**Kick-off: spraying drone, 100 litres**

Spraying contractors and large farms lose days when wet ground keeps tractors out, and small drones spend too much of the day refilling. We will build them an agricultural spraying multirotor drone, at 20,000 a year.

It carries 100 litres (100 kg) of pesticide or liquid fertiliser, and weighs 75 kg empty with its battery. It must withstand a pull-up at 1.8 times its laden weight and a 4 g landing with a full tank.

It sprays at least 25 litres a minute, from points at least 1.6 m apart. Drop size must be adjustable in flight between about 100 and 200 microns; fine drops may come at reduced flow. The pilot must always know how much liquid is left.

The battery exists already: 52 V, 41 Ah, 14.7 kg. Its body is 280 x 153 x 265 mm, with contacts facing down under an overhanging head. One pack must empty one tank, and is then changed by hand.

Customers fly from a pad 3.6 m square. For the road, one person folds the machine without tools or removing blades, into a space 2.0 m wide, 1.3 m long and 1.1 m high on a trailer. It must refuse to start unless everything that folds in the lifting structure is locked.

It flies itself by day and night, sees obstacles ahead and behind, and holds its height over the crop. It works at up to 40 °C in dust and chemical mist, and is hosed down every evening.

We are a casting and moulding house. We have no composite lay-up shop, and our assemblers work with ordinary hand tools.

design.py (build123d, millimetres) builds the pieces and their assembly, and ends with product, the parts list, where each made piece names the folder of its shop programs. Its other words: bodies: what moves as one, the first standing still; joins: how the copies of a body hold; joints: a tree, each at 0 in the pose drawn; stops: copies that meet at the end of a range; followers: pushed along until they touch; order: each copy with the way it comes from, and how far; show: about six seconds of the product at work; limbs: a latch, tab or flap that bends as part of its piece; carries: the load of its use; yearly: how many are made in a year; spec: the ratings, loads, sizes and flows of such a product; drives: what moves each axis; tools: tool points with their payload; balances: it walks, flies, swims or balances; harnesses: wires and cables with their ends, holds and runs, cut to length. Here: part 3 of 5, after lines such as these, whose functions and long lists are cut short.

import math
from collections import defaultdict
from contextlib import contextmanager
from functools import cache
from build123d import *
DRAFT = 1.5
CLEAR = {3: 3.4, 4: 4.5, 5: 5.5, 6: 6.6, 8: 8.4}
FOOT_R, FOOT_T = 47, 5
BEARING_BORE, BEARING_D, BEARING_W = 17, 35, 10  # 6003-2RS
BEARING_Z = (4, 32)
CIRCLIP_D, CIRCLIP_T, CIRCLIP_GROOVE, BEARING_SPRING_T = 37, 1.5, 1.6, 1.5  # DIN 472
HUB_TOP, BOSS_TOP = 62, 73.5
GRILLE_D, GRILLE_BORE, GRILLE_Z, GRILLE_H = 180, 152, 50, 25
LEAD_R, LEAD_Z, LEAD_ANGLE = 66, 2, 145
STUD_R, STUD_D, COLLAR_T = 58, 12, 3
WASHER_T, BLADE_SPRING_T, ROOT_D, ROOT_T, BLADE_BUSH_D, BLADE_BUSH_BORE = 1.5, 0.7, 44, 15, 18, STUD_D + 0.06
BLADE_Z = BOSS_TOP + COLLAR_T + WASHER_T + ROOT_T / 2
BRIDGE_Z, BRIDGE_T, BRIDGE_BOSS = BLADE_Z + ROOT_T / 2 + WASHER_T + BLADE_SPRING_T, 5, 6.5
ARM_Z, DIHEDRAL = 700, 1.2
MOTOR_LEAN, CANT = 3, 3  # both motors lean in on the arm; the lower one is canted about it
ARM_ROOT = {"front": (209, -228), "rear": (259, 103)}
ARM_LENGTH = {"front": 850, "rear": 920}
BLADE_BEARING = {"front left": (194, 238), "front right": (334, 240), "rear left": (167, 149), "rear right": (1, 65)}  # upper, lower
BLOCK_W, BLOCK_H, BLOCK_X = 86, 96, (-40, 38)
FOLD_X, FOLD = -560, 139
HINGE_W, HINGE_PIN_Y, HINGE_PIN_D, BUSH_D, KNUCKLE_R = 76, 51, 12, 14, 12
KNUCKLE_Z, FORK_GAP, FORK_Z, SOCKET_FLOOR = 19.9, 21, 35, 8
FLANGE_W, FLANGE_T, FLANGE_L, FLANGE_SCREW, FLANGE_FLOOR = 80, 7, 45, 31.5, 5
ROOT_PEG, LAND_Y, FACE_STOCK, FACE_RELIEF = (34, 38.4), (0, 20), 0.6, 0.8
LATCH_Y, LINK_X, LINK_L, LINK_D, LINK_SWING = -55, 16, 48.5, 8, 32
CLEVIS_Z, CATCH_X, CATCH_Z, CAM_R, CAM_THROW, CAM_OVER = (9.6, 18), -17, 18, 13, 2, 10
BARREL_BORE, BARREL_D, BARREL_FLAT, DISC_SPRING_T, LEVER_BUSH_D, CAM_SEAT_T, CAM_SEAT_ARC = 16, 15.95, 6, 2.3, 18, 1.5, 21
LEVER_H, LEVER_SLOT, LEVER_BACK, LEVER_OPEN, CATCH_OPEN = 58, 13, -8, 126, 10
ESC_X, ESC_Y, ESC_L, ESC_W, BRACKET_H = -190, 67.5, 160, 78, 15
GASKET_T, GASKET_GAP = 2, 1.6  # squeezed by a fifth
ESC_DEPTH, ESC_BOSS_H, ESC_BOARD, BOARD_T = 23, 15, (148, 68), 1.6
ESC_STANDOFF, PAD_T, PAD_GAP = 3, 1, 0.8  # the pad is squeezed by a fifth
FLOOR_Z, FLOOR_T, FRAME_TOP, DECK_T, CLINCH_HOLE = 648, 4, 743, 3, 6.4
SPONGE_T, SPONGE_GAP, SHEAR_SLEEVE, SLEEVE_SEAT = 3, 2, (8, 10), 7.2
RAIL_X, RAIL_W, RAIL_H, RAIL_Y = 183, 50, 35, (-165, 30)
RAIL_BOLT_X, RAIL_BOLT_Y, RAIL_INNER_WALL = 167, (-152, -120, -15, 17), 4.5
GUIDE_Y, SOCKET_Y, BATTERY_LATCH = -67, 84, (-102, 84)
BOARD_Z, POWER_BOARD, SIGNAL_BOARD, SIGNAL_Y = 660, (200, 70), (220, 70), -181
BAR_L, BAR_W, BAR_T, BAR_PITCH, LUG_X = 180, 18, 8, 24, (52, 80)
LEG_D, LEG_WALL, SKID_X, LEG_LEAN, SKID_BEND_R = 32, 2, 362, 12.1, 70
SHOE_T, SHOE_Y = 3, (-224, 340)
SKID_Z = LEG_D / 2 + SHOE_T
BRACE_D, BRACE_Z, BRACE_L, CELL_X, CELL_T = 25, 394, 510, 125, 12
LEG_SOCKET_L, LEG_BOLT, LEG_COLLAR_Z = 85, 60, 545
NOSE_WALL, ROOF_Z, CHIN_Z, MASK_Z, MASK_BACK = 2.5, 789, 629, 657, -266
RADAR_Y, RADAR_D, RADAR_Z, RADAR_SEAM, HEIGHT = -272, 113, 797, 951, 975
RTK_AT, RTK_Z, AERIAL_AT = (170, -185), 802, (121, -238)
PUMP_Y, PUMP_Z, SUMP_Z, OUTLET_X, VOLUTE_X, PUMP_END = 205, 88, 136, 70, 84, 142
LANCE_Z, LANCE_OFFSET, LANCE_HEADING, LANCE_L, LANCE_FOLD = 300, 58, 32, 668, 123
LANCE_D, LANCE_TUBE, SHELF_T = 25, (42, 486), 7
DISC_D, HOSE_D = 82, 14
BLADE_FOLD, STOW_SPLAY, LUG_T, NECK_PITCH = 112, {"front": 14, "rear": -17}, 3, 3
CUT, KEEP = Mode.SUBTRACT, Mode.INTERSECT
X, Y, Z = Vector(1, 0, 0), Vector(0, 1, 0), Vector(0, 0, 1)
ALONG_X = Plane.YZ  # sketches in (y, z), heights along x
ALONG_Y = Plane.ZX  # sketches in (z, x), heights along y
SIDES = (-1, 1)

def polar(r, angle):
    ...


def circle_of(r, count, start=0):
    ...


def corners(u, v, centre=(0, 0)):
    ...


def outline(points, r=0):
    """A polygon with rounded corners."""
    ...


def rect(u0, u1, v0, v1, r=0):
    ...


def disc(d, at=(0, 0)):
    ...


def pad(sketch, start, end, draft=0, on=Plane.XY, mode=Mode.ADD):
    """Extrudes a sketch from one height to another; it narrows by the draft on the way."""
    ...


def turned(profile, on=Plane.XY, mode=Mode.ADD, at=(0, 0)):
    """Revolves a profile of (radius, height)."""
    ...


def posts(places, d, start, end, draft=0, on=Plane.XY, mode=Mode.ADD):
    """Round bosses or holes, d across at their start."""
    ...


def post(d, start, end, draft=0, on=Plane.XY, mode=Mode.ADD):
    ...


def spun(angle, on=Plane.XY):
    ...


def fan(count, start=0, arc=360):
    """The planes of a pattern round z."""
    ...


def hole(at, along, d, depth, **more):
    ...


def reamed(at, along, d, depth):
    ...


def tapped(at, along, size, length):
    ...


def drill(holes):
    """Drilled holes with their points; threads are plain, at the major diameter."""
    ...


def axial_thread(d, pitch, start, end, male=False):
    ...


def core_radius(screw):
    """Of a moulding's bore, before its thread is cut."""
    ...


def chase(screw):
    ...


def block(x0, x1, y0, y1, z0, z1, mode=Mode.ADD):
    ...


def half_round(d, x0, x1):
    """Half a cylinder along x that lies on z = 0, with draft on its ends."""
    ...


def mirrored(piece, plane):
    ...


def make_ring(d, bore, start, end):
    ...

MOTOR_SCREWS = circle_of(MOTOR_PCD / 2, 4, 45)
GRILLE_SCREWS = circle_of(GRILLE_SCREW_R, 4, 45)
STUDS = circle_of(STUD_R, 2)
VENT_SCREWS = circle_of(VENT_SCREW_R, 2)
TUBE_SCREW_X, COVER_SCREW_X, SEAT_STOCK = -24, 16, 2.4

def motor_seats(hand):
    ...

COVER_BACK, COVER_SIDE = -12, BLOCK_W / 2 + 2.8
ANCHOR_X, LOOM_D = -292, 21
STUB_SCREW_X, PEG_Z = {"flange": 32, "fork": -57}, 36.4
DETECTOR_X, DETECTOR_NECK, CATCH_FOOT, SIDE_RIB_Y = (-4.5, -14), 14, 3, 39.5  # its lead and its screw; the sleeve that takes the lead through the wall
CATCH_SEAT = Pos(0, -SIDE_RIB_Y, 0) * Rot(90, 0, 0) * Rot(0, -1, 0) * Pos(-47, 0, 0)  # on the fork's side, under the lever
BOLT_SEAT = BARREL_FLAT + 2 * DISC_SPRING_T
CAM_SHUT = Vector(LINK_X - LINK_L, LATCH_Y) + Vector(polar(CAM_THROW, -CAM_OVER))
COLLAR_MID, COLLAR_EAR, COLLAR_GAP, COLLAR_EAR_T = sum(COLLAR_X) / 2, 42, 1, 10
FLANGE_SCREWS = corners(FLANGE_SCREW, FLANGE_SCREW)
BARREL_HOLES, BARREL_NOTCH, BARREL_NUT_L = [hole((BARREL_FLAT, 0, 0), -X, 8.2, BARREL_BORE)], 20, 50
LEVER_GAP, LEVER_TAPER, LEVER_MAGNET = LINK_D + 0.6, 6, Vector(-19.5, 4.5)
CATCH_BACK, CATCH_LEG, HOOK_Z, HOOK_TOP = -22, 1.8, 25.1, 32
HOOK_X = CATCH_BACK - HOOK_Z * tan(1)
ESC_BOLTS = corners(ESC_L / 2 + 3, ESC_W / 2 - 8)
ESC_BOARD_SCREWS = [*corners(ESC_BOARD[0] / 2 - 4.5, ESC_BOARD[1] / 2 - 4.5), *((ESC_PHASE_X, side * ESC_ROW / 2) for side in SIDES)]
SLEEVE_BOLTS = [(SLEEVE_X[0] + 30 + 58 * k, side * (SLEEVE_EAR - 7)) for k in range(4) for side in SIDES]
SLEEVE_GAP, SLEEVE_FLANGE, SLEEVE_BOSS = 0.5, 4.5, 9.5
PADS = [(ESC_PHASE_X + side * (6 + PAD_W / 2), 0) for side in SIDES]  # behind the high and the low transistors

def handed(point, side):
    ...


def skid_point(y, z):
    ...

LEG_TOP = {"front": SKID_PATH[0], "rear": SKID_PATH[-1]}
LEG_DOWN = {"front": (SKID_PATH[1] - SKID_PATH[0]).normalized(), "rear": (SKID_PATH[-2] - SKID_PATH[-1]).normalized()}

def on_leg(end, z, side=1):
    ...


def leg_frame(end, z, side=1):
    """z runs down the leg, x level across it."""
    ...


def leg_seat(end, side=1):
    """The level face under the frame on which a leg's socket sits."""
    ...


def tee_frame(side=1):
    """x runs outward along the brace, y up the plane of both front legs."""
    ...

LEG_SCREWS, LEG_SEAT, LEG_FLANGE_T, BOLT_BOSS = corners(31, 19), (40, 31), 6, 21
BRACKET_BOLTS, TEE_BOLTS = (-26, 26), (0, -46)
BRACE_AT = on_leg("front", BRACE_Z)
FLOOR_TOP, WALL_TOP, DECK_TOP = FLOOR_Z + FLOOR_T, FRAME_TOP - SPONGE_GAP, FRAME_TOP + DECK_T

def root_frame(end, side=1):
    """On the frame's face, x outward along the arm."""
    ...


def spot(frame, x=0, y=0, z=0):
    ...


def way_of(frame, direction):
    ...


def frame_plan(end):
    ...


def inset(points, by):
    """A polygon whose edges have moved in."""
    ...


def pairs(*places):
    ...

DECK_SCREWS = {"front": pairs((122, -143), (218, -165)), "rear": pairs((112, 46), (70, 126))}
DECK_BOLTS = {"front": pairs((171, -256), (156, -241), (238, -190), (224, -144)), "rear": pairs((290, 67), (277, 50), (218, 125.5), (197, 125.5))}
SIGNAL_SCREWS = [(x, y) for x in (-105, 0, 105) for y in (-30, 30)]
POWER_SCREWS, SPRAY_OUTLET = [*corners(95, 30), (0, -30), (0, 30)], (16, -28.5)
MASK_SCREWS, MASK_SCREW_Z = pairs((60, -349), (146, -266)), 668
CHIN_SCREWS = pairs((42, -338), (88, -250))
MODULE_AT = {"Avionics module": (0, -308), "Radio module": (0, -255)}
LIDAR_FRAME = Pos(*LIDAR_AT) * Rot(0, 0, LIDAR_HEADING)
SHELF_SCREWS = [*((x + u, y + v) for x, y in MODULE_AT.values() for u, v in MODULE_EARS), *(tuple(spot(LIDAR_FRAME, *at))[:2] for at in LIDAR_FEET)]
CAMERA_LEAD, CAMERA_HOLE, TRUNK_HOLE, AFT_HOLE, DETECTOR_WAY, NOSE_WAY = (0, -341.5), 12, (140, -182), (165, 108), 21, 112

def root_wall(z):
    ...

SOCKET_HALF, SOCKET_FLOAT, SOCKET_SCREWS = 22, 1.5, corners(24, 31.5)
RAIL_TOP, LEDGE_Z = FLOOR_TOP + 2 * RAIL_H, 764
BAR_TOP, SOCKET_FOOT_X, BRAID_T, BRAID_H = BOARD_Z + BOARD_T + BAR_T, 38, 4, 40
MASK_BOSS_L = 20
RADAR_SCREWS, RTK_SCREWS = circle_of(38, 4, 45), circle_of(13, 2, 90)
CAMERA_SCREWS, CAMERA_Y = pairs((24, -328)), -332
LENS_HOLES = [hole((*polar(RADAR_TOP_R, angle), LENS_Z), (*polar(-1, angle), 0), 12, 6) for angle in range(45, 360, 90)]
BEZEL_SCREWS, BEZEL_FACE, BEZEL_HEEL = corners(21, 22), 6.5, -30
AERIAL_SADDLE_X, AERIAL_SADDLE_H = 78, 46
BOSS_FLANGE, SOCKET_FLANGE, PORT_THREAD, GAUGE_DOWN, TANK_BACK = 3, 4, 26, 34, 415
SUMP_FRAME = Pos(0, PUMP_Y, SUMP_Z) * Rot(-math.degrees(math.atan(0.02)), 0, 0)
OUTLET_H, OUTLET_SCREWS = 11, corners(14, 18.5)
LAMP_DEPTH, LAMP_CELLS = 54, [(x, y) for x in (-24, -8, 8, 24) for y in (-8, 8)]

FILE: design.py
def make_lamp_lenses():
    with BuildPart() as part:
        block(-33, 33, -16, 16, LAMP_DEPTH - 4, LAMP_DEPTH - 3)
        posts(LAMP_CELLS, 13, LAMP_DEPTH - 3, LAMP_DEPTH)
    return part.part


# ---------------------------------------------------------------- pumps, along x from the strainer between them
PUMP_FRAME = SUMP_FRAME * Pos(0, 0, PUMP_Z - SUMP_Z)
PUMP_BOLTS, PUMP_FLANGE, CAN_FLANGE, CAN_T = corners(23, 23), 29, 27.5, 2.5
PUMP_TOP, PUMP_BOTTOM, OUTLET_TOP = SUMP_Z - PUMP_Z - OUTLET_H, -24, 40
PUMP_FLANGE_T, BOWL_TOP, VANE_END, METER_THREAD, BLEED_THREAD = 4.3, PUMP_TOP - 4, 57, 14, 16
BLEED_Z, DRAIN_Z = -38, PUMP_BOTTOM - 2.5
STRAINER_BOWL = [(0, PUMP_BOTTOM), (12.1, PUMP_BOTTOM), (11.5, BOWL_TOP), (0, BOWL_TOP)]
PUMP_HOLES = [tapped((0, 0, PUMP_BOTTOM), Z, PORT_THREAD, 12),
              *(tapped((side * OUTLET_X, 0, OUTLET_TOP), -Z, 14, METER_THREAD + 2.5) for side in SIDES),
              *(tapped((side * OUTLET_X, 0, BLEED_Z), Z, 8, BLEED_THREAD + 3) for side in SIDES)]
VOLUTE = [(0, 0), (10, 0), (11, VANE_END), (21.6, 62.2), (22, VOLUTE_X), (0, VOLUTE_X)]
CAN_END, PUMP_MOTOR_X, SPINDLE_FLAT = VOLUTE_X + 23, VOLUTE_X + 30, 2
MOTOR_SEAT, CARBON_D, THRUST_D = 40.05, 8, 11


def make_pump_body(machined=True):
    """Strainer bowl and both volutes in one moulding."""
    with BuildPart() as part:
        turned([(0, PUMP_BOTTOM), (16, PUMP_BOTTOM), (16, PUMP_TOP), (0, PUMP_TOP)])
        for side in SIDES:
            turned([(0, 0), *((r, side * x) for r, x in ((13, 0), (14, 55), (24.5, 60), (25, VOLUTE_X), (0, VOLUTE_X)))], ALONG_X)
            for way in SIDES:
                pad(rect(-PUMP_FLANGE, PUMP_FLANGE, *sorted((side * (VOLUTE_X - PUMP_FLANGE_T), side * (VOLUTE_X + 5)))), 0, way * PUMP_FLANGE, 0.7, ALONG_Y)
            block(side * VOLUTE_X, side * 99, -40, 40, -40, 40, CUT)
            pad(rect(PUMP_TOP - PUMP_FLANGE_T, PUMP_TOP + 5, -20, 20), 0, side * 24, 0.7, ALONG_Y)
            block(-30, 30, -30, 30, PUMP_TOP, 60, CUT)
            posts([(side * OUTLET_X, 0)], 18, 0, OUTLET_TOP)
            turned([(0, 0), (6.5, 0), (6.5, BLEED_Z), (0, BLEED_Z)], at=(side * OUTLET_X, 0))
        for side in SIDES:
            turned([(r, side * x) for r, x in VOLUTE], ALONG_X, CUT)
            pad(rect(-1.6, 1.6, -12, 12), side * 5, side * VANE_END, 0.6, ALONG_X)  # stills the inflow, and keeps the spindle in against the impeller's pull
            turned([(r, side * (VOLUTE_X - d)) for r, d in ((23.9, 0), (23.9, 1.55), (26.6, 1.55), (26.6, 0))], ALONG_X, CUT)  # O-ring 48 x 2
            posts([(side * OUTLET_X, 0)], 12, OUTLET_TOP, 10, 0.7, mode=CUT)
            posts([(side * OUTLET_X, 0)], 6.4, BLEED_Z, -10, 1, mode=CUT)
            posts(PUMP_BOLTS, CLEAR[4], side * VOLUTE_X, side * (VOLUTE_X - 5), on=ALONG_X, mode=CUT)
        turned(STRAINER_BOWL, mode=CUT)
        post(20, PUMP_TOP, BOWL_TOP, 1, mode=CUT)
        turned([(r, PUMP_TOP - d) for r, d in ((12.9, 0), (12.9, 1.55), (15.6, 1.55), (15.6, 0))], mode=CUT)  # O-ring 26 x 2
        posts(OUTLET_SCREWS, CLEAR[4], PUMP_TOP, PUMP_TOP - 5, mode=CUT)
        if machined:
            drill(PUMP_HOLES)
    return part.part


def make_bleed_plug():
    with BuildPart() as part:
        turned([(0, BLEED_THREAD), (4, BLEED_THREAD), (4, 0), (7, 0), (7, -3), (0, -3)])
        pad(rect(-7, 7, -2, 2, 1), -3, -10)
    return part.part


DRAIN_RIM, DRAIN_THREAD = -14, axial_thread(PORT_THREAD, 1.5, 11, 2.25, male=True)


def make_drain_cap():
    r = PORT_THREAD / 2
    with BuildPart() as part:
        turned([(0, -3), (17.9, -3), (18.2, DRAIN_RIM), (21, DRAIN_RIM), (20.6, 0), (r, 0), (r - 0.12, 11), (10.4, 11), (10.2, 0), (0, 0)])
        pad(rect(19, 25, -1.5, 1.5), DRAIN_RIM, 0, 1, fan(8))
    return part.part


def make_strainer():
    """A mesh sleeve that stands in the drain cap, under the tank's outlet."""
    top = BOWL_TOP - 0.1 - DRAIN_Z
    with BuildPart() as part:
        turned([(0, 0), (10, 0), (10, top - 2), (11.4, top - 2), (11.4, top), (9.4, top), (9.4, 1), (0, 1)])
    return part.part


def make_pump_can():
    """Closes the volute; the magnets drive through its wall, and a ring centres it in the motor's bore. Along z"""
    with BuildPart() as part:
        pad(outline(corners(CAN_FLANGE, CAN_FLANGE), 4), VOLUTE_X, VOLUTE_X + CAN_T)
        post(25.4, VOLUTE_X, CAN_END, 0.6)
        turned([(r, VOLUTE_X + CAN_T + z) for r, z in ((18.3, 0), (19.95, 0), (19.95, 2), (19.6, 2.6), (18.4, 2.6))])
        turned([(0, VOLUTE_X), (11.2, VOLUTE_X), (11, CAN_END - 1.6), (4.5, CAN_END - 1.6), (4.4, CAN_END - 7), (2.48, CAN_END - 7),
                (2.48, CAN_END - 1.6), (0, CAN_END - 1.6)], mode=CUT)
        block(SPINDLE_FLAT, 3, -2, 2, CAN_END - 7, CAN_END - 1.6)
        posts(PUMP_BOLTS, CLEAR[4], VOLUTE_X, VOLUTE_X + CAN_T, mode=CUT)
    return part.part


IMPELLER_X = (VOLUTE_X - 19, VOLUTE_X - 4, CAN_END - 7.2)  # vane tips, shroud, end of the hub


def make_pump_spindle():
    """Its flat keeps it from turning, and the body's vane from coming out, however the moulded seat shrinks"""
    with BuildPart() as part:
        post(5, VANE_END + 0.3, CAN_END - 1.6)
        post(THRUST_D, IMPELLER_X[1] - 6, IMPELLER_X[1] - 4.2)
        block(SPINDLE_FLAT, 3, -3, 3, CAN_END - 7.1, CAN_END, CUT)
    return part.part


IMPELLER_HOLES = [reamed((0, 0, IMPELLER_X[2]), -Z, CARBON_D, 26)]

def make_impeller(machined=True):
    tip, shroud, end = IMPELLER_X
    with BuildPart() as part:
        turned([(3.4, shroud - 2.5), (6, shroud - 2.5), (6.4, shroud), (20.5, shroud), (20.5, shroud + 2.5), (7.5, shroud + 2.5), (7.5, end), (3.7, end)])
        add(make_impeller_magnet(), mode=CUT)
        pad(rect(8, 20.3, -1.2, 1.2), shroud, tip, 1, fan(6, 30))
        if machined:
            drill(IMPELLER_HOLES)
    return part.part


def make_impeller_bush():
    """Runs on the ceramic spindle, wet or dry. Its flange takes the impeller's 40 N at 0.5 MPa and 3 m/s."""
    face, r = IMPELLER_X[1] - 4, CARBON_D / 2 + 0.04
    with BuildPart() as part:
        turned([(2.53, face), (THRUST_D / 2, face), (THRUST_D / 2, face + 1.5), (r, face + 1.5), (r, IMPELLER_X[2]), (2.53, IMPELLER_X[2])])
    return part.part


def make_impeller_magnet():
    """The hub is moulded through its two-flatted bore. It slips at 0.32 N m, and the pump asks 0.12."""
    with BuildPart() as part:
        pad((disc(21) - (disc(13) & rect(-5.6, 5.6, -9, 9))).face(), IMPELLER_X[1] + 2.5, IMPELLER_X[2] - 1.5)
    return part.part


def make_pump_rotor():
    """The motor's shaft with its cup of magnets."""
    with BuildPart() as part:
        turned([(13.2, VOLUTE_X + 4), (17.5, VOLUTE_X + 4), (17.5, CAN_END + 4), (2.5, CAN_END + 4), (2.5, PUMP_END - 8), (0, PUMP_END - 8),
                (0, CAN_END + 1), (13.2, CAN_END + 1)])
    return part.part


SMALL_MOTOR_SCREWS = circle_of(12.5, 2)


def make_small_motor(start, end):
    """A sealed brushless motor; its shaft leaves at start, and it is screwed on at end."""
    with BuildPart() as part:
        turned([(2.53, start), (20, start), (20, end), (0, end), (0, end - 5.4), (2.53, end - 5.4)])
        posts(SMALL_MOTOR_SCREWS, 3, end, end - 7, mode=CUT)
    return part.part


def motor_bore(mouth, floor, machined):
    """Cuts a small motor's seat, cored or bored. The motor goes in with heat paste."""
    way, r = math.copysign(1, floor - mouth), MOTOR_SEAT / 2
    if machined:
        turned([(0, mouth), (r + 0.8, mouth), (r, mouth + way * 0.8), (r, floor), (0, floor)], mode=CUT)
    else:
        post(MOTOR_SEAT - 0.6, mouth, floor, 1.3, mode=CUT)


def make_pump_housing(machined=True):
    """Sheds the motor's 24 W into the rotors' wash with a rise of 30 K."""
    start = VOLUTE_X + CAN_T
    with BuildPart() as part:
        pad(outline(corners(PUMP_FLANGE, PUMP_FLANGE), 4), start, start + 3, 2)
        post(46.4, start, PUMP_END, 1)
        pad(rect(20, 28, -1.6, 1.6), start + 3, PUMP_END - 6, 1, fan(12))
        motor_bore(start, PUMP_END - 2.5, machined)
        for places, d in ((PUMP_BOLTS, CLEAR[4]), (SMALL_MOTOR_SCREWS, CLEAR[3]), ([(0, 0)], 10)):
            posts(places, d, start, PUMP_END, mode=CUT)
    return part.part


METER_BARB, UNION = (0, 32, 24), (18, 12)  # flats and length of the nut that squeezes a hose on its barb


def make_flow_meter():
    """Screws on the pump's outlet; its barb points aft."""
    with BuildPart() as part:
        pad(rect(-13, 13, -15, 15, 6), -10, 34)
        posts([(METER_BARB[2], 0)], 13, 0, METER_BARB[1], on=ALONG_Y)
        pad(Pos(METER_BARB[2], 0) * hexagon(UNION[0]), METER_BARB[1] - UNION[1], METER_BARB[1], on=ALONG_Y)
        turned([(7, -10), (9.2, -10), (9.2, 0), (7, 0)], mode=CUT)
        post(14, 0, -METER_THREAD)
        post(10, -METER_THREAD, 28, mode=CUT)
        posts([(METER_BARB[2], 0)], 8, 0, METER_BARB[1], on=ALONG_Y, mode=CUT)
    return part.part


# ---------------------------------------------------------------- lances: x runs outward from the pivot
LEG_SLOPE = math.degrees(math.acos(-LEG_DOWN["rear"].Z))
BRACKET_AXIS = leg_frame("rear", LANCE_Z).x_dir
BRACKET_TURN = LANCE_HEADING - math.degrees(math.atan2(BRACKET_AXIS.Y, BRACKET_AXIS.X))
SHELF_START, KNUCKLE_STEP, KNUCKLE_H = 28, 30, 20
INDEX_X, INDEX_D, INDEX_LIFT = -19.5, 5, 6
ON_REAR_LEG = Rot(180 + LEG_SLOPE, 0, 0) * Rot(0, 90, 0)  # a half shell's place in the bracket
BRACKET_HOLES = [*(tapped(spot(ON_REAR_LEG, x, 0, LEG_D / 2 - 1), X, 5, 13) for x in BRACKET_BOLTS),
                 reamed((LANCE_OFFSET, 0, SHELF_T / 2), -Z, 8.1, SHELF_T + 3),
                 *(hole(Vector(LANCE_OFFSET, 0, SHELF_T / 2) + Vector(polar(INDEX_X, BRACKET_TURN - fold)), -Z, INDEX_D + 0.1, SHELF_T + 3) for fold in (0, LANCE_FOLD))]


def bracket_frame(side):
    return Plane(on_leg("rear", LANCE_Z, side), x_dir=handed(BRACKET_AXIS, side), z_dir=Z).location


def lance_frame(side):
    return bracket_frame(side) * Pos(LANCE_OFFSET, 0, 0) * Rot(0, 0, side * BRACKET_TURN)


def leg_shell(boss):
    with BuildPart(mode=Mode.PRIVATE) as part:
        add(half_round(LEG_D + 8, -40, 40))
        posts([(x, 0) for x in BRACKET_BOLTS], 13, 0, boss, 2)
        block(-99, 99, -99, 99, 0, SLEEVE_GAP, CUT)
        post(LEG_D, -60, 60, on=ALONG_X, mode=CUT)
    return part.part


LEG_CLAMP_HOLES = [hole((x, 0, BOLT_BOSS), -Z, CLEAR[5], 7) for x in BRACKET_BOLTS]


def make_leg_clamp(machined=True):
    with BuildPart() as part:
        add(leg_shell(BOLT_BOSS))
        if machined:
            drill(LEG_CLAMP_HOLES)
    return part.part


def make_right_lance_bracket(machined=True):
    """Half a shell on the leg, and a level shelf whose corner stops the spread lance."""
    stop = [tuple(spot(Pos(LANCE_OFFSET, 0) * Rot(0, 0, BRACKET_TURN), x, y))[:2] for x, y in ((KNUCKLE_STEP, 27), (KNUCKLE_STEP, 20))]
    with BuildPart() as part:
        pad(outline([(SLEEVE_GAP, -22.4), (LANCE_OFFSET + 10, -19), (LANCE_OFFSET + 21, -8), (LANCE_OFFSET + 21, 10), stop[1], stop[0], (SLEEVE_GAP, stop[0][1] + 1.5)]), -9, 9)
        pad(rect(-60, 60, -SHELF_T / 2 - 1.05, SHELF_T / 2 + 1.05), 0, 90, 0.55, ALONG_X, KEEP)
        post(LEG_D + 2, -60, 60, on=Plane(ON_REAR_LEG * ALONG_X.location), mode=CUT)
        add(ON_REAR_LEG * leg_shell(BOLT_BOSS + 5))
        if machined:
            for side in SIDES:
                block(SHELF_START, 99, -50, 50, side * SHELF_T / 2, side * 9, CUT)
            drill(BRACKET_HOLES)
    return part.part


def make_left_lance_bracket(machined=True):
    return mirrored(make_right_lance_bracket(machined), Plane.XZ)


KNUCKLE_BOLTS, NECK_BOLTS, NECK_H = [(58, 0), (100, 0)], [(446, 0), (474, 0), (612, -14), (630, -25)], 17


KNUCKLE = [(-25, -12), (-12, -26), (36, -26), (76, -19), (118, -17.5), (118, 17.5), (76, 19), (36, 26), (-12, 26), (-25, 12)]


def domed(plan, height, wall):
    """A half shell's outside, or with a wall its inside."""
    with BuildPart(mode=Mode.PRIVATE) as part:
        pad(outline(inset(plan, wall), 9 - wall), 0, height - wall, 5)
        fillet(part.edges().group_by(Axis.Z)[-1], 5 - wall)
    return part.part


KNUCKLE_HOLES = [tapped((INDEX_X, 0, KNUCKLE_H), -Z, 8, KNUCKLE_H - 1)]


def make_lance_knuckle(machined=True):
    """One of two like shells that grip the tube and pinch the bracket's shelf."""
    bolts = KNUCKLE_BOLTS
    with BuildPart() as part:
        add(domed(KNUCKLE, KNUCKLE_H, 0))
        posts([(INDEX_X, 0)], 14.6, 0, KNUCKLE_H, 1)
        with BuildPart(mode=CUT):
            add(domed(KNUCKLE, KNUCKLE_H, 3))
            post(27, KNUCKLE_H, 0, 1, mode=CUT)
            posts(bolts, 10, KNUCKLE_H, 0, 1, mode=CUT)
            posts([(INDEX_X, 0)], 14, KNUCKLE_H, 0, 1, mode=CUT)
            for x in (48, 68, 90):
                pad(rect(x - 1.4, x + 1.4, -30, 30), KNUCKLE_H, 0, 1, mode=CUT)
        block(-40, KNUCKLE_STEP, -40, 40, 0, SHELF_T / 2, CUT)
        turned([(13.5, 0), (KNUCKLE_STEP, 0), (KNUCKLE_STEP - 0.5, SHELF_T / 2 + 0.6), (13.5, SHELF_T / 2 + 0.6)], mode=CUT)
        block(0, 130, -40, 40, 0, 0.3, CUT)
        post(LANCE_D, LANCE_TUBE[0], 130, on=ALONG_X, mode=CUT)
        post(21, KNUCKLE_H, SHELF_T / 2 + 4, 1, mode=CUT)
        post(8.2, 0, KNUCKLE_H, mode=CUT)
        posts(bolts, CLEAR[4], 0, KNUCKLE_H, mode=CUT)
        posts([(INDEX_X, 0)], 6.7, 0, KNUCKLE_H, 0.6, mode=CUT)
        if machined:
            drill(KNUCKLE_HOLES)
    return part.part


def make_index_sleeve():
    with BuildPart() as part:
        post(8, SHELF_T / 2 + 1, KNUCKLE_H)
        pad(hexagon(10), KNUCKLE_H, KNUCKLE_H + 4)
        post(INDEX_D + 0.06, 0, KNUCKLE_H + 4, mode=CUT)
    return part.part


def make_index_pin():
    """Its spring drops it into the shelf with the lance spread or folded."""
    r, knob = INDEX_D / 2, KNUCKLE_H + 4
    with BuildPart() as part:
        turned([(0, -2), (r - 0.5, -2), (r, -1.5), (r, knob), (4.5, knob), (4, knob + 5), (8, knob + 8), (7, knob + 11), (0, knob + 11)])
    return part.part


def make_lance_tube():
    with BuildPart() as part:
        add(ALONG_X * make_ring(LANCE_D, LANCE_D - 3, *LANCE_TUBE))
        posts(KNUCKLE_BOLTS, 4.2, -20, 20, mode=CUT)
        posts([(z, x) for x, z in NECK_BOLTS[:2]], 4.2, -20, 20, on=ALONG_Y, mode=CUT)
    return part.part


NECK = [(432, -17), (492, -17), (532, -6), (570, -8), (641, -46), (641, -8), (588, 21), (543, 28.5), (527, 28.5), (490, 17), (432, 17)]
TONGUE_T, TONGUE_Z, TONGUE_SLOT = 4, -32, (602, 650, -50, -6)


@cache
def make_neck_half_a():
    """The arch between lance and atomiser, in side view; z runs across the lance."""
    with BuildPart() as part:
        add(domed(NECK, NECK_H, 0))
        with BuildPart(mode=CUT):
            add(domed(NECK, NECK_H, 2.6))
            posts(NECK_BOLTS, 9.5, NECK_H, 0, 1, mode=CUT)
            for x in (460, 483):
                pad(rect(x - 1.2, x + 1.2, -30, 30), NECK_H, 0, 1, mode=CUT)
        post(LANCE_D, 420, LANCE_TUBE[1] + 1, on=ALONG_X, mode=CUT)
        block(*TONGUE_SLOT, 0, TONGUE_T / 2, CUT)
        block(400, 700, -60, 60, 0, SLEEVE_GAP, CUT)
        posts(NECK_BOLTS, 4.7, 0, NECK_H, 0.6, mode=CUT)
    return part.part


def make_neck_half_b():
    return mirrored(make_neck_half_a(), Plane.XY)


ATOMISER_TOP, HOUSING_RIM, FEED_Z, DISC_Z, ATOMISER_THREAD = -10, -52, -64, -86, 48
FEED_BARB = 40
HOUSING_THREAD = axial_thread(ATOMISER_THREAD, 1, HOUSING_RIM, HOUSING_RIM + 7, male=True)
NUT_THREAD = axial_thread(ATOMISER_THREAD, 1, HOUSING_RIM + 6, HOUSING_RIM - 0.3)
TONGUE_HOLES = [hole((x - LANCE_L, -3, z), Y, CLEAR[4], 7) for x, z in NECK_BOLTS[2:]]


def make_atomiser_housing(machined=True):
    r = ATOMISER_THREAD / 2
    with BuildPart() as part:
        pad(rect(-63, -20, -TONGUE_T / 2, TONGUE_T / 2), TONGUE_Z, -7.5, 0.55)
        pad(rect(-r - 0.3, 0, -5, 5), 0, ATOMISER_TOP - 2, DRAFT, mode=CUT)
        turned([(0, HOUSING_RIM), (r - 0.1, HOUSING_RIM), (r, HOUSING_RIM + 7), (r + 0.2, TONGUE_Z), (r - 0.6, ATOMISER_TOP - 2), (r - 2.6, ATOMISER_TOP), (0, ATOMISER_TOP)])
        motor_bore(HOUSING_RIM, ATOMISER_TOP - 2.5, machined)
        for places, d in ((SMALL_MOTOR_SCREWS, CLEAR[3]), ([(0, 0)], 8)):
            posts(places, d, ATOMISER_TOP - 3, ATOMISER_TOP, on=spun(90), mode=CUT)
        if machined:
            drill(TONGUE_HOLES)
    return part.part


def make_atomiser_nut(machined=True):
    """Draws the feed ring against the housing."""
    r, bore = ATOMISER_THREAD / 2, core_radius(NUT_THREAD)
    with BuildPart() as part:
        turned([(bore + 0.1, HOUSING_RIM + 6), (r + 3, HOUSING_RIM + 6), (r + 2.8, HOUSING_RIM - 4), (21.3, HOUSING_RIM - 4), (21.3, HOUSING_RIM - 2), (bore, HOUSING_RIM - 2)])
        if machined:
            chase(NUT_THREAD)
    return part.part


FEED_HOLES = [hole((-21, 0, FEED_Z), X, 10, 6)]


def make_feed_ring(machined=True):
    """Leads the liquid from the hose down on the disc, round the shaft."""
    with BuildPart() as part:
        turned([(2.8, HOUSING_RIM), (23.3, HOUSING_RIM), (23.3, HOUSING_RIM - 2), (21, HOUSING_RIM - 2), (20.6, DISC_Z + 9), (17, DISC_Z + 9),
                (16.6, HOUSING_RIM - 3), (5.4, HOUSING_RIM - 3), (5, DISC_Z + 15), (3, DISC_Z + 15)])
        if machined:
            drill(FEED_HOLES)
    return part.part


def make_hose_barb():
    with BuildPart() as part:
        turned([(3.6, -5), (5, -5), (5, 0), (6.8, 0), (6.8, 4), (5, 4), (5, FEED_BARB - 21), (3.6, FEED_BARB - 21)])
        pad((hexagon(UNION[0]) - disc(10)).face(), FEED_BARB - 21 - UNION[1], FEED_BARB - 21)
    return part.part


def make_atomiser_shaft():
    with BuildPart() as part:
        post(5, DISC_Z + 3, ATOMISER_TOP - 8)
        block(2, 3, -3, 3, DISC_Z, DISC_Z + 13, CUT)
        post(3, DISC_Z + 3, DISC_Z + 11, mode=CUT)
    return part.part


def make_atomiser_disc():
    r = DISC_D / 2
    with BuildPart() as part:
        turned([(0, DISC_Z), (r, DISC_Z), (r, DISC_Z + 1.5), (8, DISC_Z + 3), (5.3, DISC_Z + 6), (5, DISC_Z + 13), (0, DISC_Z + 13)])
        pad(rect(22.5, r - 0.6, -0.9, 0.9), DISC_Z + 1, DISC_Z + 13, 1.5, fan(24, 7.5))
        turned([(22, DISC_Z + 13.2), (r, DISC_Z + 3), (r, DISC_Z + 14), (22, DISC_Z + 14)], mode=CUT)
        pad((disc(5.22) - rect(2.11, 3, -3, 3)).face(), DISC_Z + 13, DISC_Z + 3, 0.55, mode=CUT)
        post(CLEAR[3], DISC_Z, DISC_Z + 3, mode=CUT)
    return part.part


def make_leg_bumper():
    """A rubber sleeve on the front leg, on which the folded lance rests."""
    with BuildPart() as part:
        turned([(LEG_D / 2, -20), (19.5, -20), (21, -16), (21, 16), (19.5, 20), (LEG_D / 2, 20)])
    return part.part


# ---------------------------------------------------------------- standard parts
CAP_HEAD = {3: (5.5, 2.5), 4: (7, 3), 5: (8.5, 4), 6: (10, 5), 8: (13, 6)}  # head, key
BUTTON_HEAD = {3: (5.7, 1.65, 2), 4: (7.6, 2.2, 2.5), 5: (9.5, 2.75, 3), 6: (10.5, 3.3, 4), 8: (14, 4.4, 5)}  # head, height, key
PAN_HEAD = {2.9: (5.5, 2.4), 3.9: (7.4, 3.2)}
LOCKNUT = {4: (7, 3.2, 5), 5: (8, 4.7, 6.2), 6: (10, 5.2, 7), 8: (13, 6.8, 9.2), 10: (16, 8.4, 11.4), 12: (18, 10.8, 14.4)}  # flats, hexagon, height


def hexagon(flats):
    return outline(circle_of(flats / math.sqrt(3), 6))


def make_cap_screw(d, length):
    head, key = CAP_HEAD[d]
    with BuildPart() as part:
        turned([(0, -length), (0.4 * d, -length), (d / 2, 0.1 * d - length), (d / 2, 0), (head / 2, 0), (head / 2, 0.9 * d), (0.45 * head, d), (0, d)])
        pad(hexagon(key), d, 0.45 * d, mode=CUT)
    return part.part


def make_button_screw(d, length):
    head, high, key = BUTTON_HEAD[d]
    with BuildPart() as part:
        turned([(0, -length), (0.4 * d, -length), (d / 2, 0.1 * d - length), (d / 2, 0), (head / 2, 0), (head / 2, 0.15 * high), (0.45 * head, 0.4 * high),
                (0.24 * head, high), (0, high)])
        pad(hexagon(key), high, 0.3 * high, mode=CUT)
    return part.part


def make_tapping_screw(d, length):
    head, high = PAN_HEAD[d]
    with BuildPart() as part:
        turned([(0, -length), (0.1 * d, -length), (d / 2, 0.8 * d - length), (d / 2, 0), (head / 2, 0), (head / 2, 0.58 * high), (head / 3, high), (0, high)])
        for angle in (0, 90):
            pad(outline(corners(d / 2, d / 9)), high, high / 2, on=spun(angle), mode=CUT)
    return part.part


def make_locknut(d):
    flats, body, high = LOCKNUT[d]
    with BuildPart() as part:
        pad(hexagon(flats), 0, body)
        post(0.94 * flats, body, high, 20)
        post(d, 0, high, mode=CUT)
    return part.part


def make_o_ring(bore, cord):
    with BuildPart() as part:
        Torus((bore + cord) / 2, cord / 2)
    return part.part


# ---------------------------------------------------------------- assembly, in the order of the line
AIRFRAME = "airframe"
HERE, FLIP = Location(), Rot(180, 0, 0)
PLACES, BODIES = defaultdict(list), defaultdict(list, {AIRFRAME: []})
JOINS, JOINTS, STOPS, DRIVES, LIMBS, FOLLOWERS, BENCHES = [], [], [], [], [], [], [[]]
ARMS, LANCES, PUMPS, SPIN, STOWED, GLAND_COPIES, TIE_COPIES = {}, {}, {}, {}, {}, {}, {}


def place(piece, at, body=AIRFRAME):
    PLACES[piece].append(at)
    BODIES[body].append(f"{piece}-{len(PLACES[piece])}")
    return BODIES[body][-1]


def step(names, way, travel):
    BENCHES[-1].append({"put": names, **({"from": tuple(way), "travel": travel} if BENCHES[-1] else {})})


def put(piece, at, way=Z, travel=80, body=AIRFRAME, **joins):
    """Adds one copy, which comes from way in its own axes; joins are like glue="Tube-1"."""
    name = place(piece, at, body)
    step([name], way_of(at, way), travel)
    JOINS.extend([name, other, how] for how, other in joins.items())
    return name


def fit(piece, places, body=AIRFRAME, travel=45):
    """Adds screws, nuts or pins along their own axes; those that are parallel go in at one step."""
    names, ways = [], defaultdict(list)
    for at in places:
        names.append(place(piece, at, body))
        ways[tuple(round(v, 6) for v in way_of(at, Z))].append(names[-1])
    for way, batch in ways.items():
        step(batch, way, travel)
    return names


@contextmanager
def aside(name, way, travel=100):
    """What is built on a bench of its own, and then goes in as one."""
    BENCHES.append([])
    yield
    steps = BENCHES.pop()
    BENCHES[-1].append({"group": name, "steps": steps})
    step([f"@{name}"], way, travel)


def above(frame, places, z=0):
    return [frame * Pos(x, y, z) for x, y in places]


def below(frame, places, z=0):
    return [frame * Pos(x, y, z) * FLIP for x, y in places]


def facing(frame, at, way):
    return frame * Plane(at, z_dir=way).location


def hinge(name, on, at, **more):
    JOINTS.append({"name": name, "type": "hinge", "on": on, "moves": name, "at": tuple(at.position), "axis": tuple(way_of(at, Z)), **more})


def slide(name, on, at, **more):
    hinge(name, on, at, type="slide", **more)


def build_frame():
    front = put("Front frame", HERE)
    rails = [Pos(side * RAIL_X, 0, FLOOR_TOP + RAIL_H * (level + 0.5)) * Rot(0, 90 - 90 * side, 0) for level in (0, 1) for side in SIDES]
    for rail in rails:
        put("Side rail", rail, way_of(rail, Z), 110)
    rear = put("Rear frame", HERE, -Z, 120)
    bolts = pairs(*((RAIL_BOLT_X, y) for y in RAIL_BOLT_Y))
    fit("Cap screw M8x85", above(HERE, bolts, RAIL_TOP), travel=110)
    fit("Locknut M8", below(HERE, bolts, FLOOR_Z))
    for frame, way in ((front, TRUNK_HOLE), (rear, AFT_HOLE)):
        for at in above(HERE, pairs(way), FLOOR_TOP):
            put("Floor grommet", at, travel=100, snap=frame)
    for frame, end, way in ((front, "front", 1), (rear, "rear", -1)):
        wall = max(way * y for _, y in frame_plan(end)) * way
        for side in SIDES:
            put("Rail seal", Pos(side * RAIL_X, wall, FLOOR_TOP) * Rot(0, 0, 90 + 90 * way) * Rot(90 - DIHEDRAL, 0, 0), Y, 100, glue=frame)
    put("Camera grommet", Pos(*CAMERA_LEAD, FLOOR_TOP), travel=100, snap=front)
    for side in SIDES:
        guide = Plane((side * (RAIL_X - RAIL_W / 2), GUIDE_Y, FLOOR_TOP + RAIL_H), x_dir=Z, z_dir=-side * X).location
        put("Battery guide", guide)
        fit("Tapping screw 3.9x9.5", above(guide, pairs((RAIL_H / 2, 0)), 3))


def build_landing_gear():
    for side, hand in zip(SIDES, ("Left", "Right")):
        legs = {end: leg_frame(end, FLOOR_Z, side).location for end in LEG_TOP}
        with aside(f"{hand.lower()} leg", -Z):
            skid = put(f"{hand} skid", HERE)
            for z in (LANCE_Z - 8, LEG_COLLAR_Z):
                put("Leg bumper", leg_frame("front", z, side).location, -Z, 400, glue=skid)
            for y in SHOE_Y:
                put("Skid shoe", Plane(handed(skid_point(y, SKID_Z), side), x_dir=Y, z_dir=-Z).location, travel=30, glue=skid)
            for end, leg in legs.items():
                put(f"{end.capitalize()} leg socket", leg, -Z)
        fit("Cap screw M6x16", [at for end in LEG_TOP for at in below(leg_seat(end, side).location, LEG_SCREWS, -LEG_FLANGE_T)])
        fit("Cap screw M5x50", [facing(leg, (BOLT_BOSS, 0, LEG_BOLT), X) for leg in legs.values()], travel=60)
        fit("Locknut M5", [facing(leg, (-BOLT_BOSS, 0, LEG_BOLT), -X) for leg in legs.values()], travel=20)
    put("Cross brace", Pos(0, BRACE_AT.Y, BRACE_Z), -Y)
    for side in SIDES:
        tee = tee_frame(side).location
        put("Tee half A", tee)
        put("Tee half B", tee, -Z)
        front = Z * math.copysign(1, -way_of(tee, Z).Y)
        for x, h, length in zip(TEE_BOLTS, (BOLT_BOSS - 1, BOLT_BOSS - 4.5), (50, 40)):
            fit(f"Cap screw M5x{length}", [facing(tee, X * x + front * h, front)], travel=60)
            fit("Locknut M5", [facing(tee, X * x - front * h, -front)])


def build_boards():
    power, signal = Pos(0, SOCKET_Y, BOARD_Z), Pos(0, SIGNAL_Y, BOARD_Z)
    with aside("power unit", Z):
        board = put("Power board", power)
        for side in SIDES:
            put("Busbar", power * Pos(0, side * BAR_PITCH / 2, BOARD_T), solder=board)
    put("Signal board", signal, travel=100)
    fit("Button screw M3x8", [*above(power, POWER_SCREWS, BOARD_T), *above(signal, SIGNAL_SCREWS, BOARD_T)], travel=100)
    for name, at in MODULE_AT.items():
        put(name, Pos(*at, FLOOR_TOP))
    step([place("Laser scanner", LIDAR_FRAME), place("Scanner dome", LIDAR_FRAME)], Z, 100)
    fit("Button screw M3x6", above(HERE, SHELF_SCREWS, FLOOR_TOP + 3), travel=100)


def build_motor(name, arm, seat, bearing, ccw, splay, controller):
    """bearing: where the first blade points, from +x; splay: how far the stowed blades lie off the arm; controller: the side that it is on."""
    lead_side = math.copysign(1, way_of(seat, Y).dot(controller))
    lead = seat * Rot(0, 0, lead_side * LEAD_ANGLE)
    blade_way = way_of(seat.inverse(), (*polar(1, bearing), 0))
    turn = math.degrees(math.atan2(blade_way.Y, blade_way.X))
    hub, up, rotor = seat * Rot(0, 0, turn), way_of(seat, Z), f"{name} rotor"
    put("Vent ring A" if lead_side > 0 else "Vent ring B", seat, body=arm)
    fit("Button screw M3x6", above(seat, VENT_SCREWS, 2), arm)
    with aside(f"{name} stator", up):
        base = put("Motor base", seat, body=arm)
        for z, way in zip(BEARING_Z, (-up, up)):
            rings = [place("Bearing outer ring", seat * Pos(0, 0, z), arm), place("Bearing inner ring", seat * Pos(0, 0, z), rotor)]
            step(rings, way, 50)
            if z == BEARING_Z[0]:
                JOINS.append([rings[0], base, "press"])
                put("Bearing circlip", seat * Pos(0, 0, z), -Z, 20, arm, snap=base)
                put("Motor shaft", hub, -Z, 100, rotor)
                put("Bearing spacer", hub, body=rotor)
                put("Bearing spring", seat * Pos(0, 0, BEARING_Z[1] - BEARING_SPRING_T), body=arm)
        stator = [place("Stator core", lead, arm), place("Stator winding", lead, arm)]
        step(stator, up, 80)
        JOINS.append([stator[0], base, "glue"])
    fit("Cap screw M6x16", above(seat, MOTOR_SCREWS, FOOT_T), arm, 70)
    with aside(f"{name} bell", up):
        band = put("Rotor band", hub, body=rotor)
        magnets = put("Magnet ring", hub, body=rotor, glue=band)
        bell = put("Motor bell", hub, body=rotor, glue=band)
        JOINS.extend([stud, bell, "glue"] for stud in fit("Blade stud", above(hub, STUDS, BOSS_TOP), rotor))  # threadlocker
        put("Motor grille", hub, body=rotor)
        fit("Button screw M3x8", above(hub, GRILLE_SCREWS, GRILLE_Z + 7), rotor)
    put("Shaft washer", hub * Pos(0, 0, HUB_TOP), body=rotor)
    fit("Locknut M12", [hub * Pos(0, 0, HUB_TOP + 2.5)], rotor)
    hinge(rotor, arm, hub * Pos(0, 0, sum(BEARING_Z) / 2 + BEARING_W / 2))
    # 60 rpm a volt is 0.16 N m an ampere, and 3,120 rpm unloaded on 52 V. A rotor lifts 230 N at 1,540 rpm and 112 A, and twice that at 225 A.
    # Taking off at 175 kg asks 195 N in front and 235 N behind; with 100 litres and this airframe it is 210 and 250 N, and under 230 N once 15 litres are sprayed.
    # The band drives the studs through the bell, so the shaft carries no torque.
    DRIVES.append({"joint": rotor, "by": [stator[0], magnets], "rated": 18, "peak": 36, "speed": 3120 * 6})
    SPIN[rotor] = 1 if ccw == (up.Z > 0) else -1
    STOWED[rotor] = round(90 - turn + splay * up.Z)
    return {"name": name, "lead": lead, "hub": hub, "rotor": rotor, "ccw": ccw, "winding": stator[1]}


def build_propeller(motor):
    hub, rotor = motor["hub"], motor["rotor"]
    upright, hand = HERE if way_of(hub, Z).Z > 0 else FLIP, "Anticlockwise" if motor["ccw"] else "Clockwise"
    washers = fit("Blade washer", above(hub, STUDS, BOSS_TOP + COLLAR_T), rotor)
    for k, washer in enumerate(washers):
        name, pivot = f"{motor['name']} blade {k + 1}", hub * Rot(0, 0, 180 * k) * Pos(STUD_R, 0, BLADE_Z)
        with aside(f"{name} moulding", way_of(hub, Z), 40):
            bush = put("Blade bush", pivot, body=name)
            spar = put(f"{hand} spar", pivot * upright, travel=20, body=name, overmould=bush)
            blade = put(f"{hand} blade", pivot * upright, travel=40, body=name, overmould=spar)
            JOINS.append([blade, bush, "overmould"])
        hinge(name, rotor, pivot, range=[-BLADE_FOLD, BLADE_FOLD], holds_by=[washer, blade])  # the spring's 120 N hold 0.8 N m
        STOWED[name] = 91 - 182 * k
    fit("Blade washer", above(hub, STUDS, BLADE_Z + ROOT_T / 2), rotor)
    fit("Blade spring", above(hub, STUDS, BRIDGE_Z - BLADE_SPRING_T), rotor)
    put("Bridge plate", hub * Pos(0, 0, BRIDGE_Z), body=rotor)
    fit("Locknut M8", above(hub, STUDS, BRIDGE_Z + BRIDGE_BOSS), rotor)

def build_arm(end, side):
    name = f"{end} {'right' if side > 0 else 'left'}"
    arm, link, lever = f"{name} arm", f"{name} link", f"{name} lever"
    root = root_frame(end, side)
    tip, out = root * Pos(ARM_LENGTH[end], 0, 0), way_of(root, X)
    fold_side = side if end == "front" else -side
    roll, hand = (HERE, "A") if fold_side > 0 else (FLIP, "B")
    joint, mount = tip * Pos(FOLD_X, 0, 0) * roll, tip * (HERE if side > 0 else FLIP)
    head = tip * Rot(fold_side * CANT / 2, 0, 0) * roll

    grommet = put("Loom grommet", facing(root, (0, 0, 0), X), snap=f"{end.capitalize()} frame-1")
    put("Detector grommet", facing(root, (0, 0, DETECTOR_WAY), X), snap=f"{end.capitalize()} frame-1")
    with aside(f"{name} stub", out):
        flange = put("Stub flange", root)
        stub = put(f"{end.capitalize()} stub tube", root * roll, X, glue=flange)
        fit("Button screw M5x8", [facing(root, (STUB_SCREW_X["flange"], 0, way * PEG_Z), way * Z) for way in SIDES])
    fit("Cap screw M6x25", [facing(root, (FLANGE_T, y, z), X) for y, z in FLANGE_SCREWS])
    for y, z in FLANGE_SCREWS:
        put("Locknut M6", root * Plane((-root_wall(ARM_Z + z - 5), y, z), x_dir=Y, z_dir=-X).location, travel=14)
    fork = put("Hinge fork", joint, X, glue=stub)
    cam_seat = put("Cam seat", joint * Plane(CAM_SHUT + X * (CAM_R + CAM_SEAT_T), x_dir=-Z, z_dir=-X).location, travel=20, glue=fork)
    fit("Button screw M5x8", [facing(joint, (STUB_SCREW_X["fork"], 0, way * PEG_Z), way * Z) for way in SIDES])
    catch, catch_seat = f"{name} catch", joint * CATCH_SEAT
    LIMBS.append({"name": catch, "of": put("Lever catch", catch_seat), "box": [(HOOK_X - 3, -4, CATCH_FOOT + 0.5), (CATCH_BACK + 3, 4, HOOK_TOP + 1)],
                  "at": tuple(spot(catch_seat, CATCH_BACK + CATCH_LEG / 2, 0, CATCH_FOOT + 0.5)), "axis": tuple(way_of(catch_seat, Y)), "range": [0, CATCH_OPEN]})
    pad_face = catch_seat * Pos(0, 0, CATCH_FOOT)
    detector = put("Arm detector", pad_face)
    fit("Button screw M3x16", [pad_face * Pos(DETECTOR_X[1], 0, 6)])

    with aside(f"{name} boom", out):
        arm_root = put("Arm root", joint, body=arm)
        for flip in (HERE, FLIP):
            put("Hinge bush", joint * Pos(0, HINGE_PIN_Y, 0) * flip * Pos(0, 0, KNUCKLE_Z), body=arm, press=arm_root)
        tube = put(f"Arm tube {hand}", head * roll * (HERE if side > 0 else FLIP), X, body=arm, glue=arm_root)
        fit("Button screw M5x12", [facing(joint, (ROOT_PEG[0], 0, way * ROOT_PEG[1]), way * Z) for way in SIDES], arm)
        collars = [joint * Rot(90 * way, 0, 0) for way in SIDES]
        for collar in collars:
            put("Root collar", collar, body=arm, clamp=arm_root)
        fit("Cap screw M5x20", [collar * Pos(COLLAR_MID, COLLAR_EAR, COLLAR_EAR_T) for collar in collars], arm)
        anchor = put("Loom anchor", facing(head, (ANCHOR_X, 0, 0), X), travel=350, body=arm, glue=tube)
        put(f"Motor block {hand}", head, X, 100, arm, glue=tube)
        fit("Button screw M6x16", [facing(head, (TUBE_SCREW_X, way * BLOCK_W / 2, 0), way * Y) for way in SIDES], arm)
        put("Block cover", head, X, body=arm)
        fit("Button screw M3x8", [facing(head, (COVER_SCREW_X, way * COVER_SIDE, 0), way * Y) for way in SIDES], arm)
    pivot = joint * Pos(0, HINGE_PIN_Y, 0)
    put("Hinge pin", pivot * roll * Pos(0, 0, FORK_Z), travel=100)
    fit("Locknut M10", [pivot * roll * FLIP * Pos(0, 0, FORK_Z)])
    link_pivot = joint * Pos(LINK_X, LATCH_Y, 0)
    cam_pivot = link_pivot * Pos(-LINK_L, 0, 0)
    put("Latch barrel", link_pivot, body=link)
    with aside(f"{name} latch", way_of(joint, -Y)):
        cam = put("Latch lever", cam_pivot, body=lever)
        for flip in (HERE, FLIP):
            put("Lever bush", cam_pivot * flip * Pos(0, 0, BARREL_NUT_L / 2), body=lever, press=cam)
        put("Lever magnet", facing(cam_pivot, LEVER_MAGNET - Y * 3, Y), travel=20, body=lever, glue=cam)
        put("Barrel nut", cam_pivot, body=link)
    BENCHES[-1][-1] = {"put": [f"@{name} latch"], "path": [tuple(way_of(joint, move)) for move in (X * -2.2, Y * -45)]}  # past the hook and the catch's lip
    for k in range(2):
        put("Disc spring", facing(link_pivot, (BARREL_FLAT + k * DISC_SPRING_T, 0, 0), X), travel=40, body=link)
    draw_bolt = put("Cap screw M8x70", facing(link_pivot, (BOLT_SEAT, 0, 0), X), body=link)

    bracket = put("Controller bracket", mount, Y, body=arm, clamp=tube)
    sleeve = mount * Rot(90, 0, 0)
    put("Arm sleeve with cradle" if end == "front" else "Arm sleeve", sleeve, body=arm, clamp=tube)
    fit("Tapping screw 3.9x13", above(sleeve, SLEEVE_BOLTS, SLEEVE_FLANGE), arm)

    seats = [head * seat for seat in motor_seats(fold_side)][::fold_side]
    motors = [build_motor(f"{name} {level}", arm, seat, bearing, (fold_side < 0) == (level == "upper"), -fold_side * STOW_SPLAY[end], way_of(mount, Y))
              for level, seat, bearing in zip(("upper", "lower"), seats, BLADE_BEARING[name])]
    hinge(lever, link, cam_pivot, range=[0, LEVER_OPEN], after={catch: CATCH_OPEN}, holds_by=[cam, cam_seat])
    hinge(link, arm, link_pivot, range=[0, LINK_SWING], after={lever: LEVER_OPEN}, holds_by="hand")
    STOPS.extend([{"joint": lever, "at": 0, "between": [cam, stub]}, {"joint": arm, "at": FOLD, "between": [arm_root, fork]},
                  {"joint": lever, "at": LEVER_OPEN, "between": [cam, fork]}, {"joint": link, "at": LINK_SWING, "between": [draw_bolt, arm_root]}])
    ARMS[name] = {"end": end, "side": side, "body": arm, "root": root, "tip": tip, "joint": joint, "pivot": pivot, "motors": motors, "grommet": grommet, "anchor": anchor,
                  "detector": detector, "pad": pad_face, "stub": stub, "bracket": bracket, "latch": [cam, cam_seat], "open": {catch: CATCH_OPEN, lever: LEVER_OPEN, link: LINK_SWING}}


def build_controllers(arm):
    body, centre = arm["body"], arm["tip"] * Pos(ESC_X, arm["side"] * ESC_Y, 0)
    for motor, flip in zip(arm["motors"], (HERE, FLIP)):
        put("Controller gasket", centre * flip * Pos(0, 0, BRACKET_H + (GASKET_GAP - GASKET_T) / 2), travel=40, body=body)
        case = centre * flip * Pos(0, 0, BRACKET_H + GASKET_GAP)
        motor["board_at"] = board = case * Pos(0, 0, ESC_DEPTH - ESC_STANDOFF) * FLIP
        with aside(f"{motor['name']} controller", way_of(case, Z), 45):
            shell = put("Controller case", case, body=body)
            for at in above(case, PADS, ESC_DEPTH - ESC_STANDOFF):
                put("Thermal pad", at, -Z, body=body, glue=shell)  # it clings by its own tack
            motor["board"] = put("Controller board", board, body=body)
            fit("Button screw M3x6", above(board, ESC_BOARD_SCREWS, BOARD_T), body)
    grip = BRACKET_H + GASKET_GAP + ESC_BOSS_H
    fit("Cap screw M4x70", above(centre, ESC_BOLTS, grip), body, 90)
    fit("Locknut M4", [at * Rot(0, 0, 30) for at in below(centre, ESC_BOLTS, -grip)], body)


def build_covers():
    deck = Pos(0, 0, FRAME_TOP)
    fit("Button screw M6x10", above(Pos(0, SOCKET_Y, 0), [at for x in LUG_X for at in corners(x, BAR_PITCH / 2)], BAR_TOP + LUG_T), travel=90)
    put("Battery socket", Pos(0, SOCKET_Y, 0), travel=100)
    fit("Button screw M6x10", above(Pos(0, SOCKET_Y, 0), corners(SOCKET_FOOT_X, BAR_PITCH / 2), BAR_TOP + BRAID_T), travel=110)
    for end in ARM_ROOT:
        put(f"{end.capitalize()} deck gasket", deck * Pos(0, 0, -(SPONGE_T + SPONGE_GAP) / 2))
    with aside("deck", Z):
        plate = put("Deck", deck)
        put("Clinch nut", deck * Pos(*BATTERY_LATCH), -Z, press=plate)
    fit("Button screw M4x12", above(HERE, DECK_SCREWS["rear"], DECK_TOP))
    bolts = sum(DECK_BOLTS.values(), [])
    fit("Shear sleeve", above(HERE, bolts, FRAME_TOP - SLEEVE_SEAT))
    fit("Deck washer", above(HERE, bolts, DECK_TOP))
    fit("Button screw M6x25", above(HERE, bolts, DECK_TOP + 1.6))
    fit("Socket screw", above(Pos(0, SOCKET_Y, 0), SOCKET_SCREWS, WALL_TOP))
    put("Nose mask", HERE, -Y, 150)
    fit("Cap screw M3x25", [facing(HERE, (x, y - MASK_BOSS_L, MASK_SCREW_Z), -Y) for x, y in MASK_SCREWS], travel=60)
    put("Scanner bezel", LIDAR_FRAME, X, 45)
    fit("Button screw M3x16", [facing(LIDAR_FRAME, (BEZEL_FACE, y, z), X) for y, z in BEZEL_SCREWS], travel=55)
    with aside("nose top", Z):
        mast = Pos(0, RADAR_Y, 0)
        put("Nose roof", HERE)
        put("Radar", mast * Pos(0, 0, RADAR_Z))
        fit("Button screw M4x10", below(mast, RADAR_SCREWS, RADAR_Z - NOSE_WALL))
        shell = put("Radar shell", mast, travel=200)
        with aside("radar head", Z, 40):
            cap = put("Radar cap", mast, weld=shell)
            for h in LENS_HOLES:
                put("Vision lens", facing(mast, h["at"], -Vector(h["along"])), travel=20, glue=cap)
        for at in above(HERE, pairs(RTK_AT), RTK_Z):
            put("Satellite antenna", at)
            fit("Button screw M3x8", below(at, RTK_SCREWS, -NOSE_WALL), travel=70)
    fit("Button screw M4x12", above(HERE, DECK_SCREWS["front"], DECK_TOP + NOSE_WALL), travel=70)


def build_chin():
    with aside("chin", -Z, 40):
        put("Nose chin", HERE)
        put("Pilot camera", Pos(0, CAMERA_Y, CHIN_Z), -Z)
        fit("Button screw M3x8", above(HERE, CAMERA_SCREWS, CHIN_Z + NOSE_WALL))
    fit("Tapping screw 2.9x13", above(HERE, CHIN_SCREWS, FLOOR_TOP), travel=100)
    for at in above(HERE, pairs(AERIAL_AT), FLOOR_Z):
        put("Rod aerial", at, -Z)
    for arm in ARMS.values():
        if arm["end"] == "rear":
            saddle = arm["root"] * Pos(AERIAL_SADDLE_X, 0, 0)
            arm["saddle"] = put("Aerial saddle", saddle, -Z, glue=arm["stub"])
            put("Rod aerial", saddle * Pos(0, 0, -AERIAL_SADDLE_H), -Z, 20)


def build_pump(side):
    name, axis = f"{'right' if side > 0 else 'left'} pump", PUMP_FRAME * Plane((0, 0, 0), x_dir=Y, z_dir=side * X).location
    put("Pump O-ring", axis * Pos(0, 0, VOLUTE_X - 0.78))
    with aside(f"{name} wet end", side * X, 50):
        can = put("Pump can", axis)
        with aside(f"{name} impeller", -side * X, 50):
            magnet = put("Impeller magnet", axis, body=name)
            impeller = put("Impeller", axis, -Z, body=name, overmould=magnet)
            put("Impeller bush", axis, -Z, body=name, press=impeller)
        put("Pump spindle", axis, -Z, press=can)
    with aside(f"{name} drive", side * X, 50):
        put("Pump housing", axis)
        motor = [place("Pump motor", axis), place("Pump rotor", axis, name)]
        step(motor, -side * X, 70)
        fit("Button screw M3x8", above(axis, SMALL_MOTOR_SCREWS, PUMP_END))
    fit("Cap screw M4x16", above(axis, PUMP_BOLTS, VOLUTE_X + CAN_T + 3), travel=75)
    for at in below(axis, PUMP_BOLTS, VOLUTE_X - 4.05):
        put("Locknut M4", at, travel=30)
    put("Bleed plug", PUMP_FRAME * Pos(side * OUTLET_X, 0, BLEED_Z), -Z)
    meter = put("Flow meter", PUMP_FRAME * Pos(side * OUTLET_X, 0, OUTLET_TOP))
    JOINS.append([magnet, motor[1], "magnet"])  # they don't touch, and turn as one only through the can's wall
    hinge(name, AIRFRAME, axis * Pos(0, 0, VOLUTE_X))
    # 15 L/min against the 1.1 bar of valve, hose and barb takes 7,500 rpm and 0.12 N m
    DRIVES.append({"joint": name, "by": motor, "rated": 0.2, "peak": 0.4, "speed": 9000 * 6})
    PUMPS[side], SPIN[name] = {"axis": axis, "motor": motor[0], "meter": meter}, 1
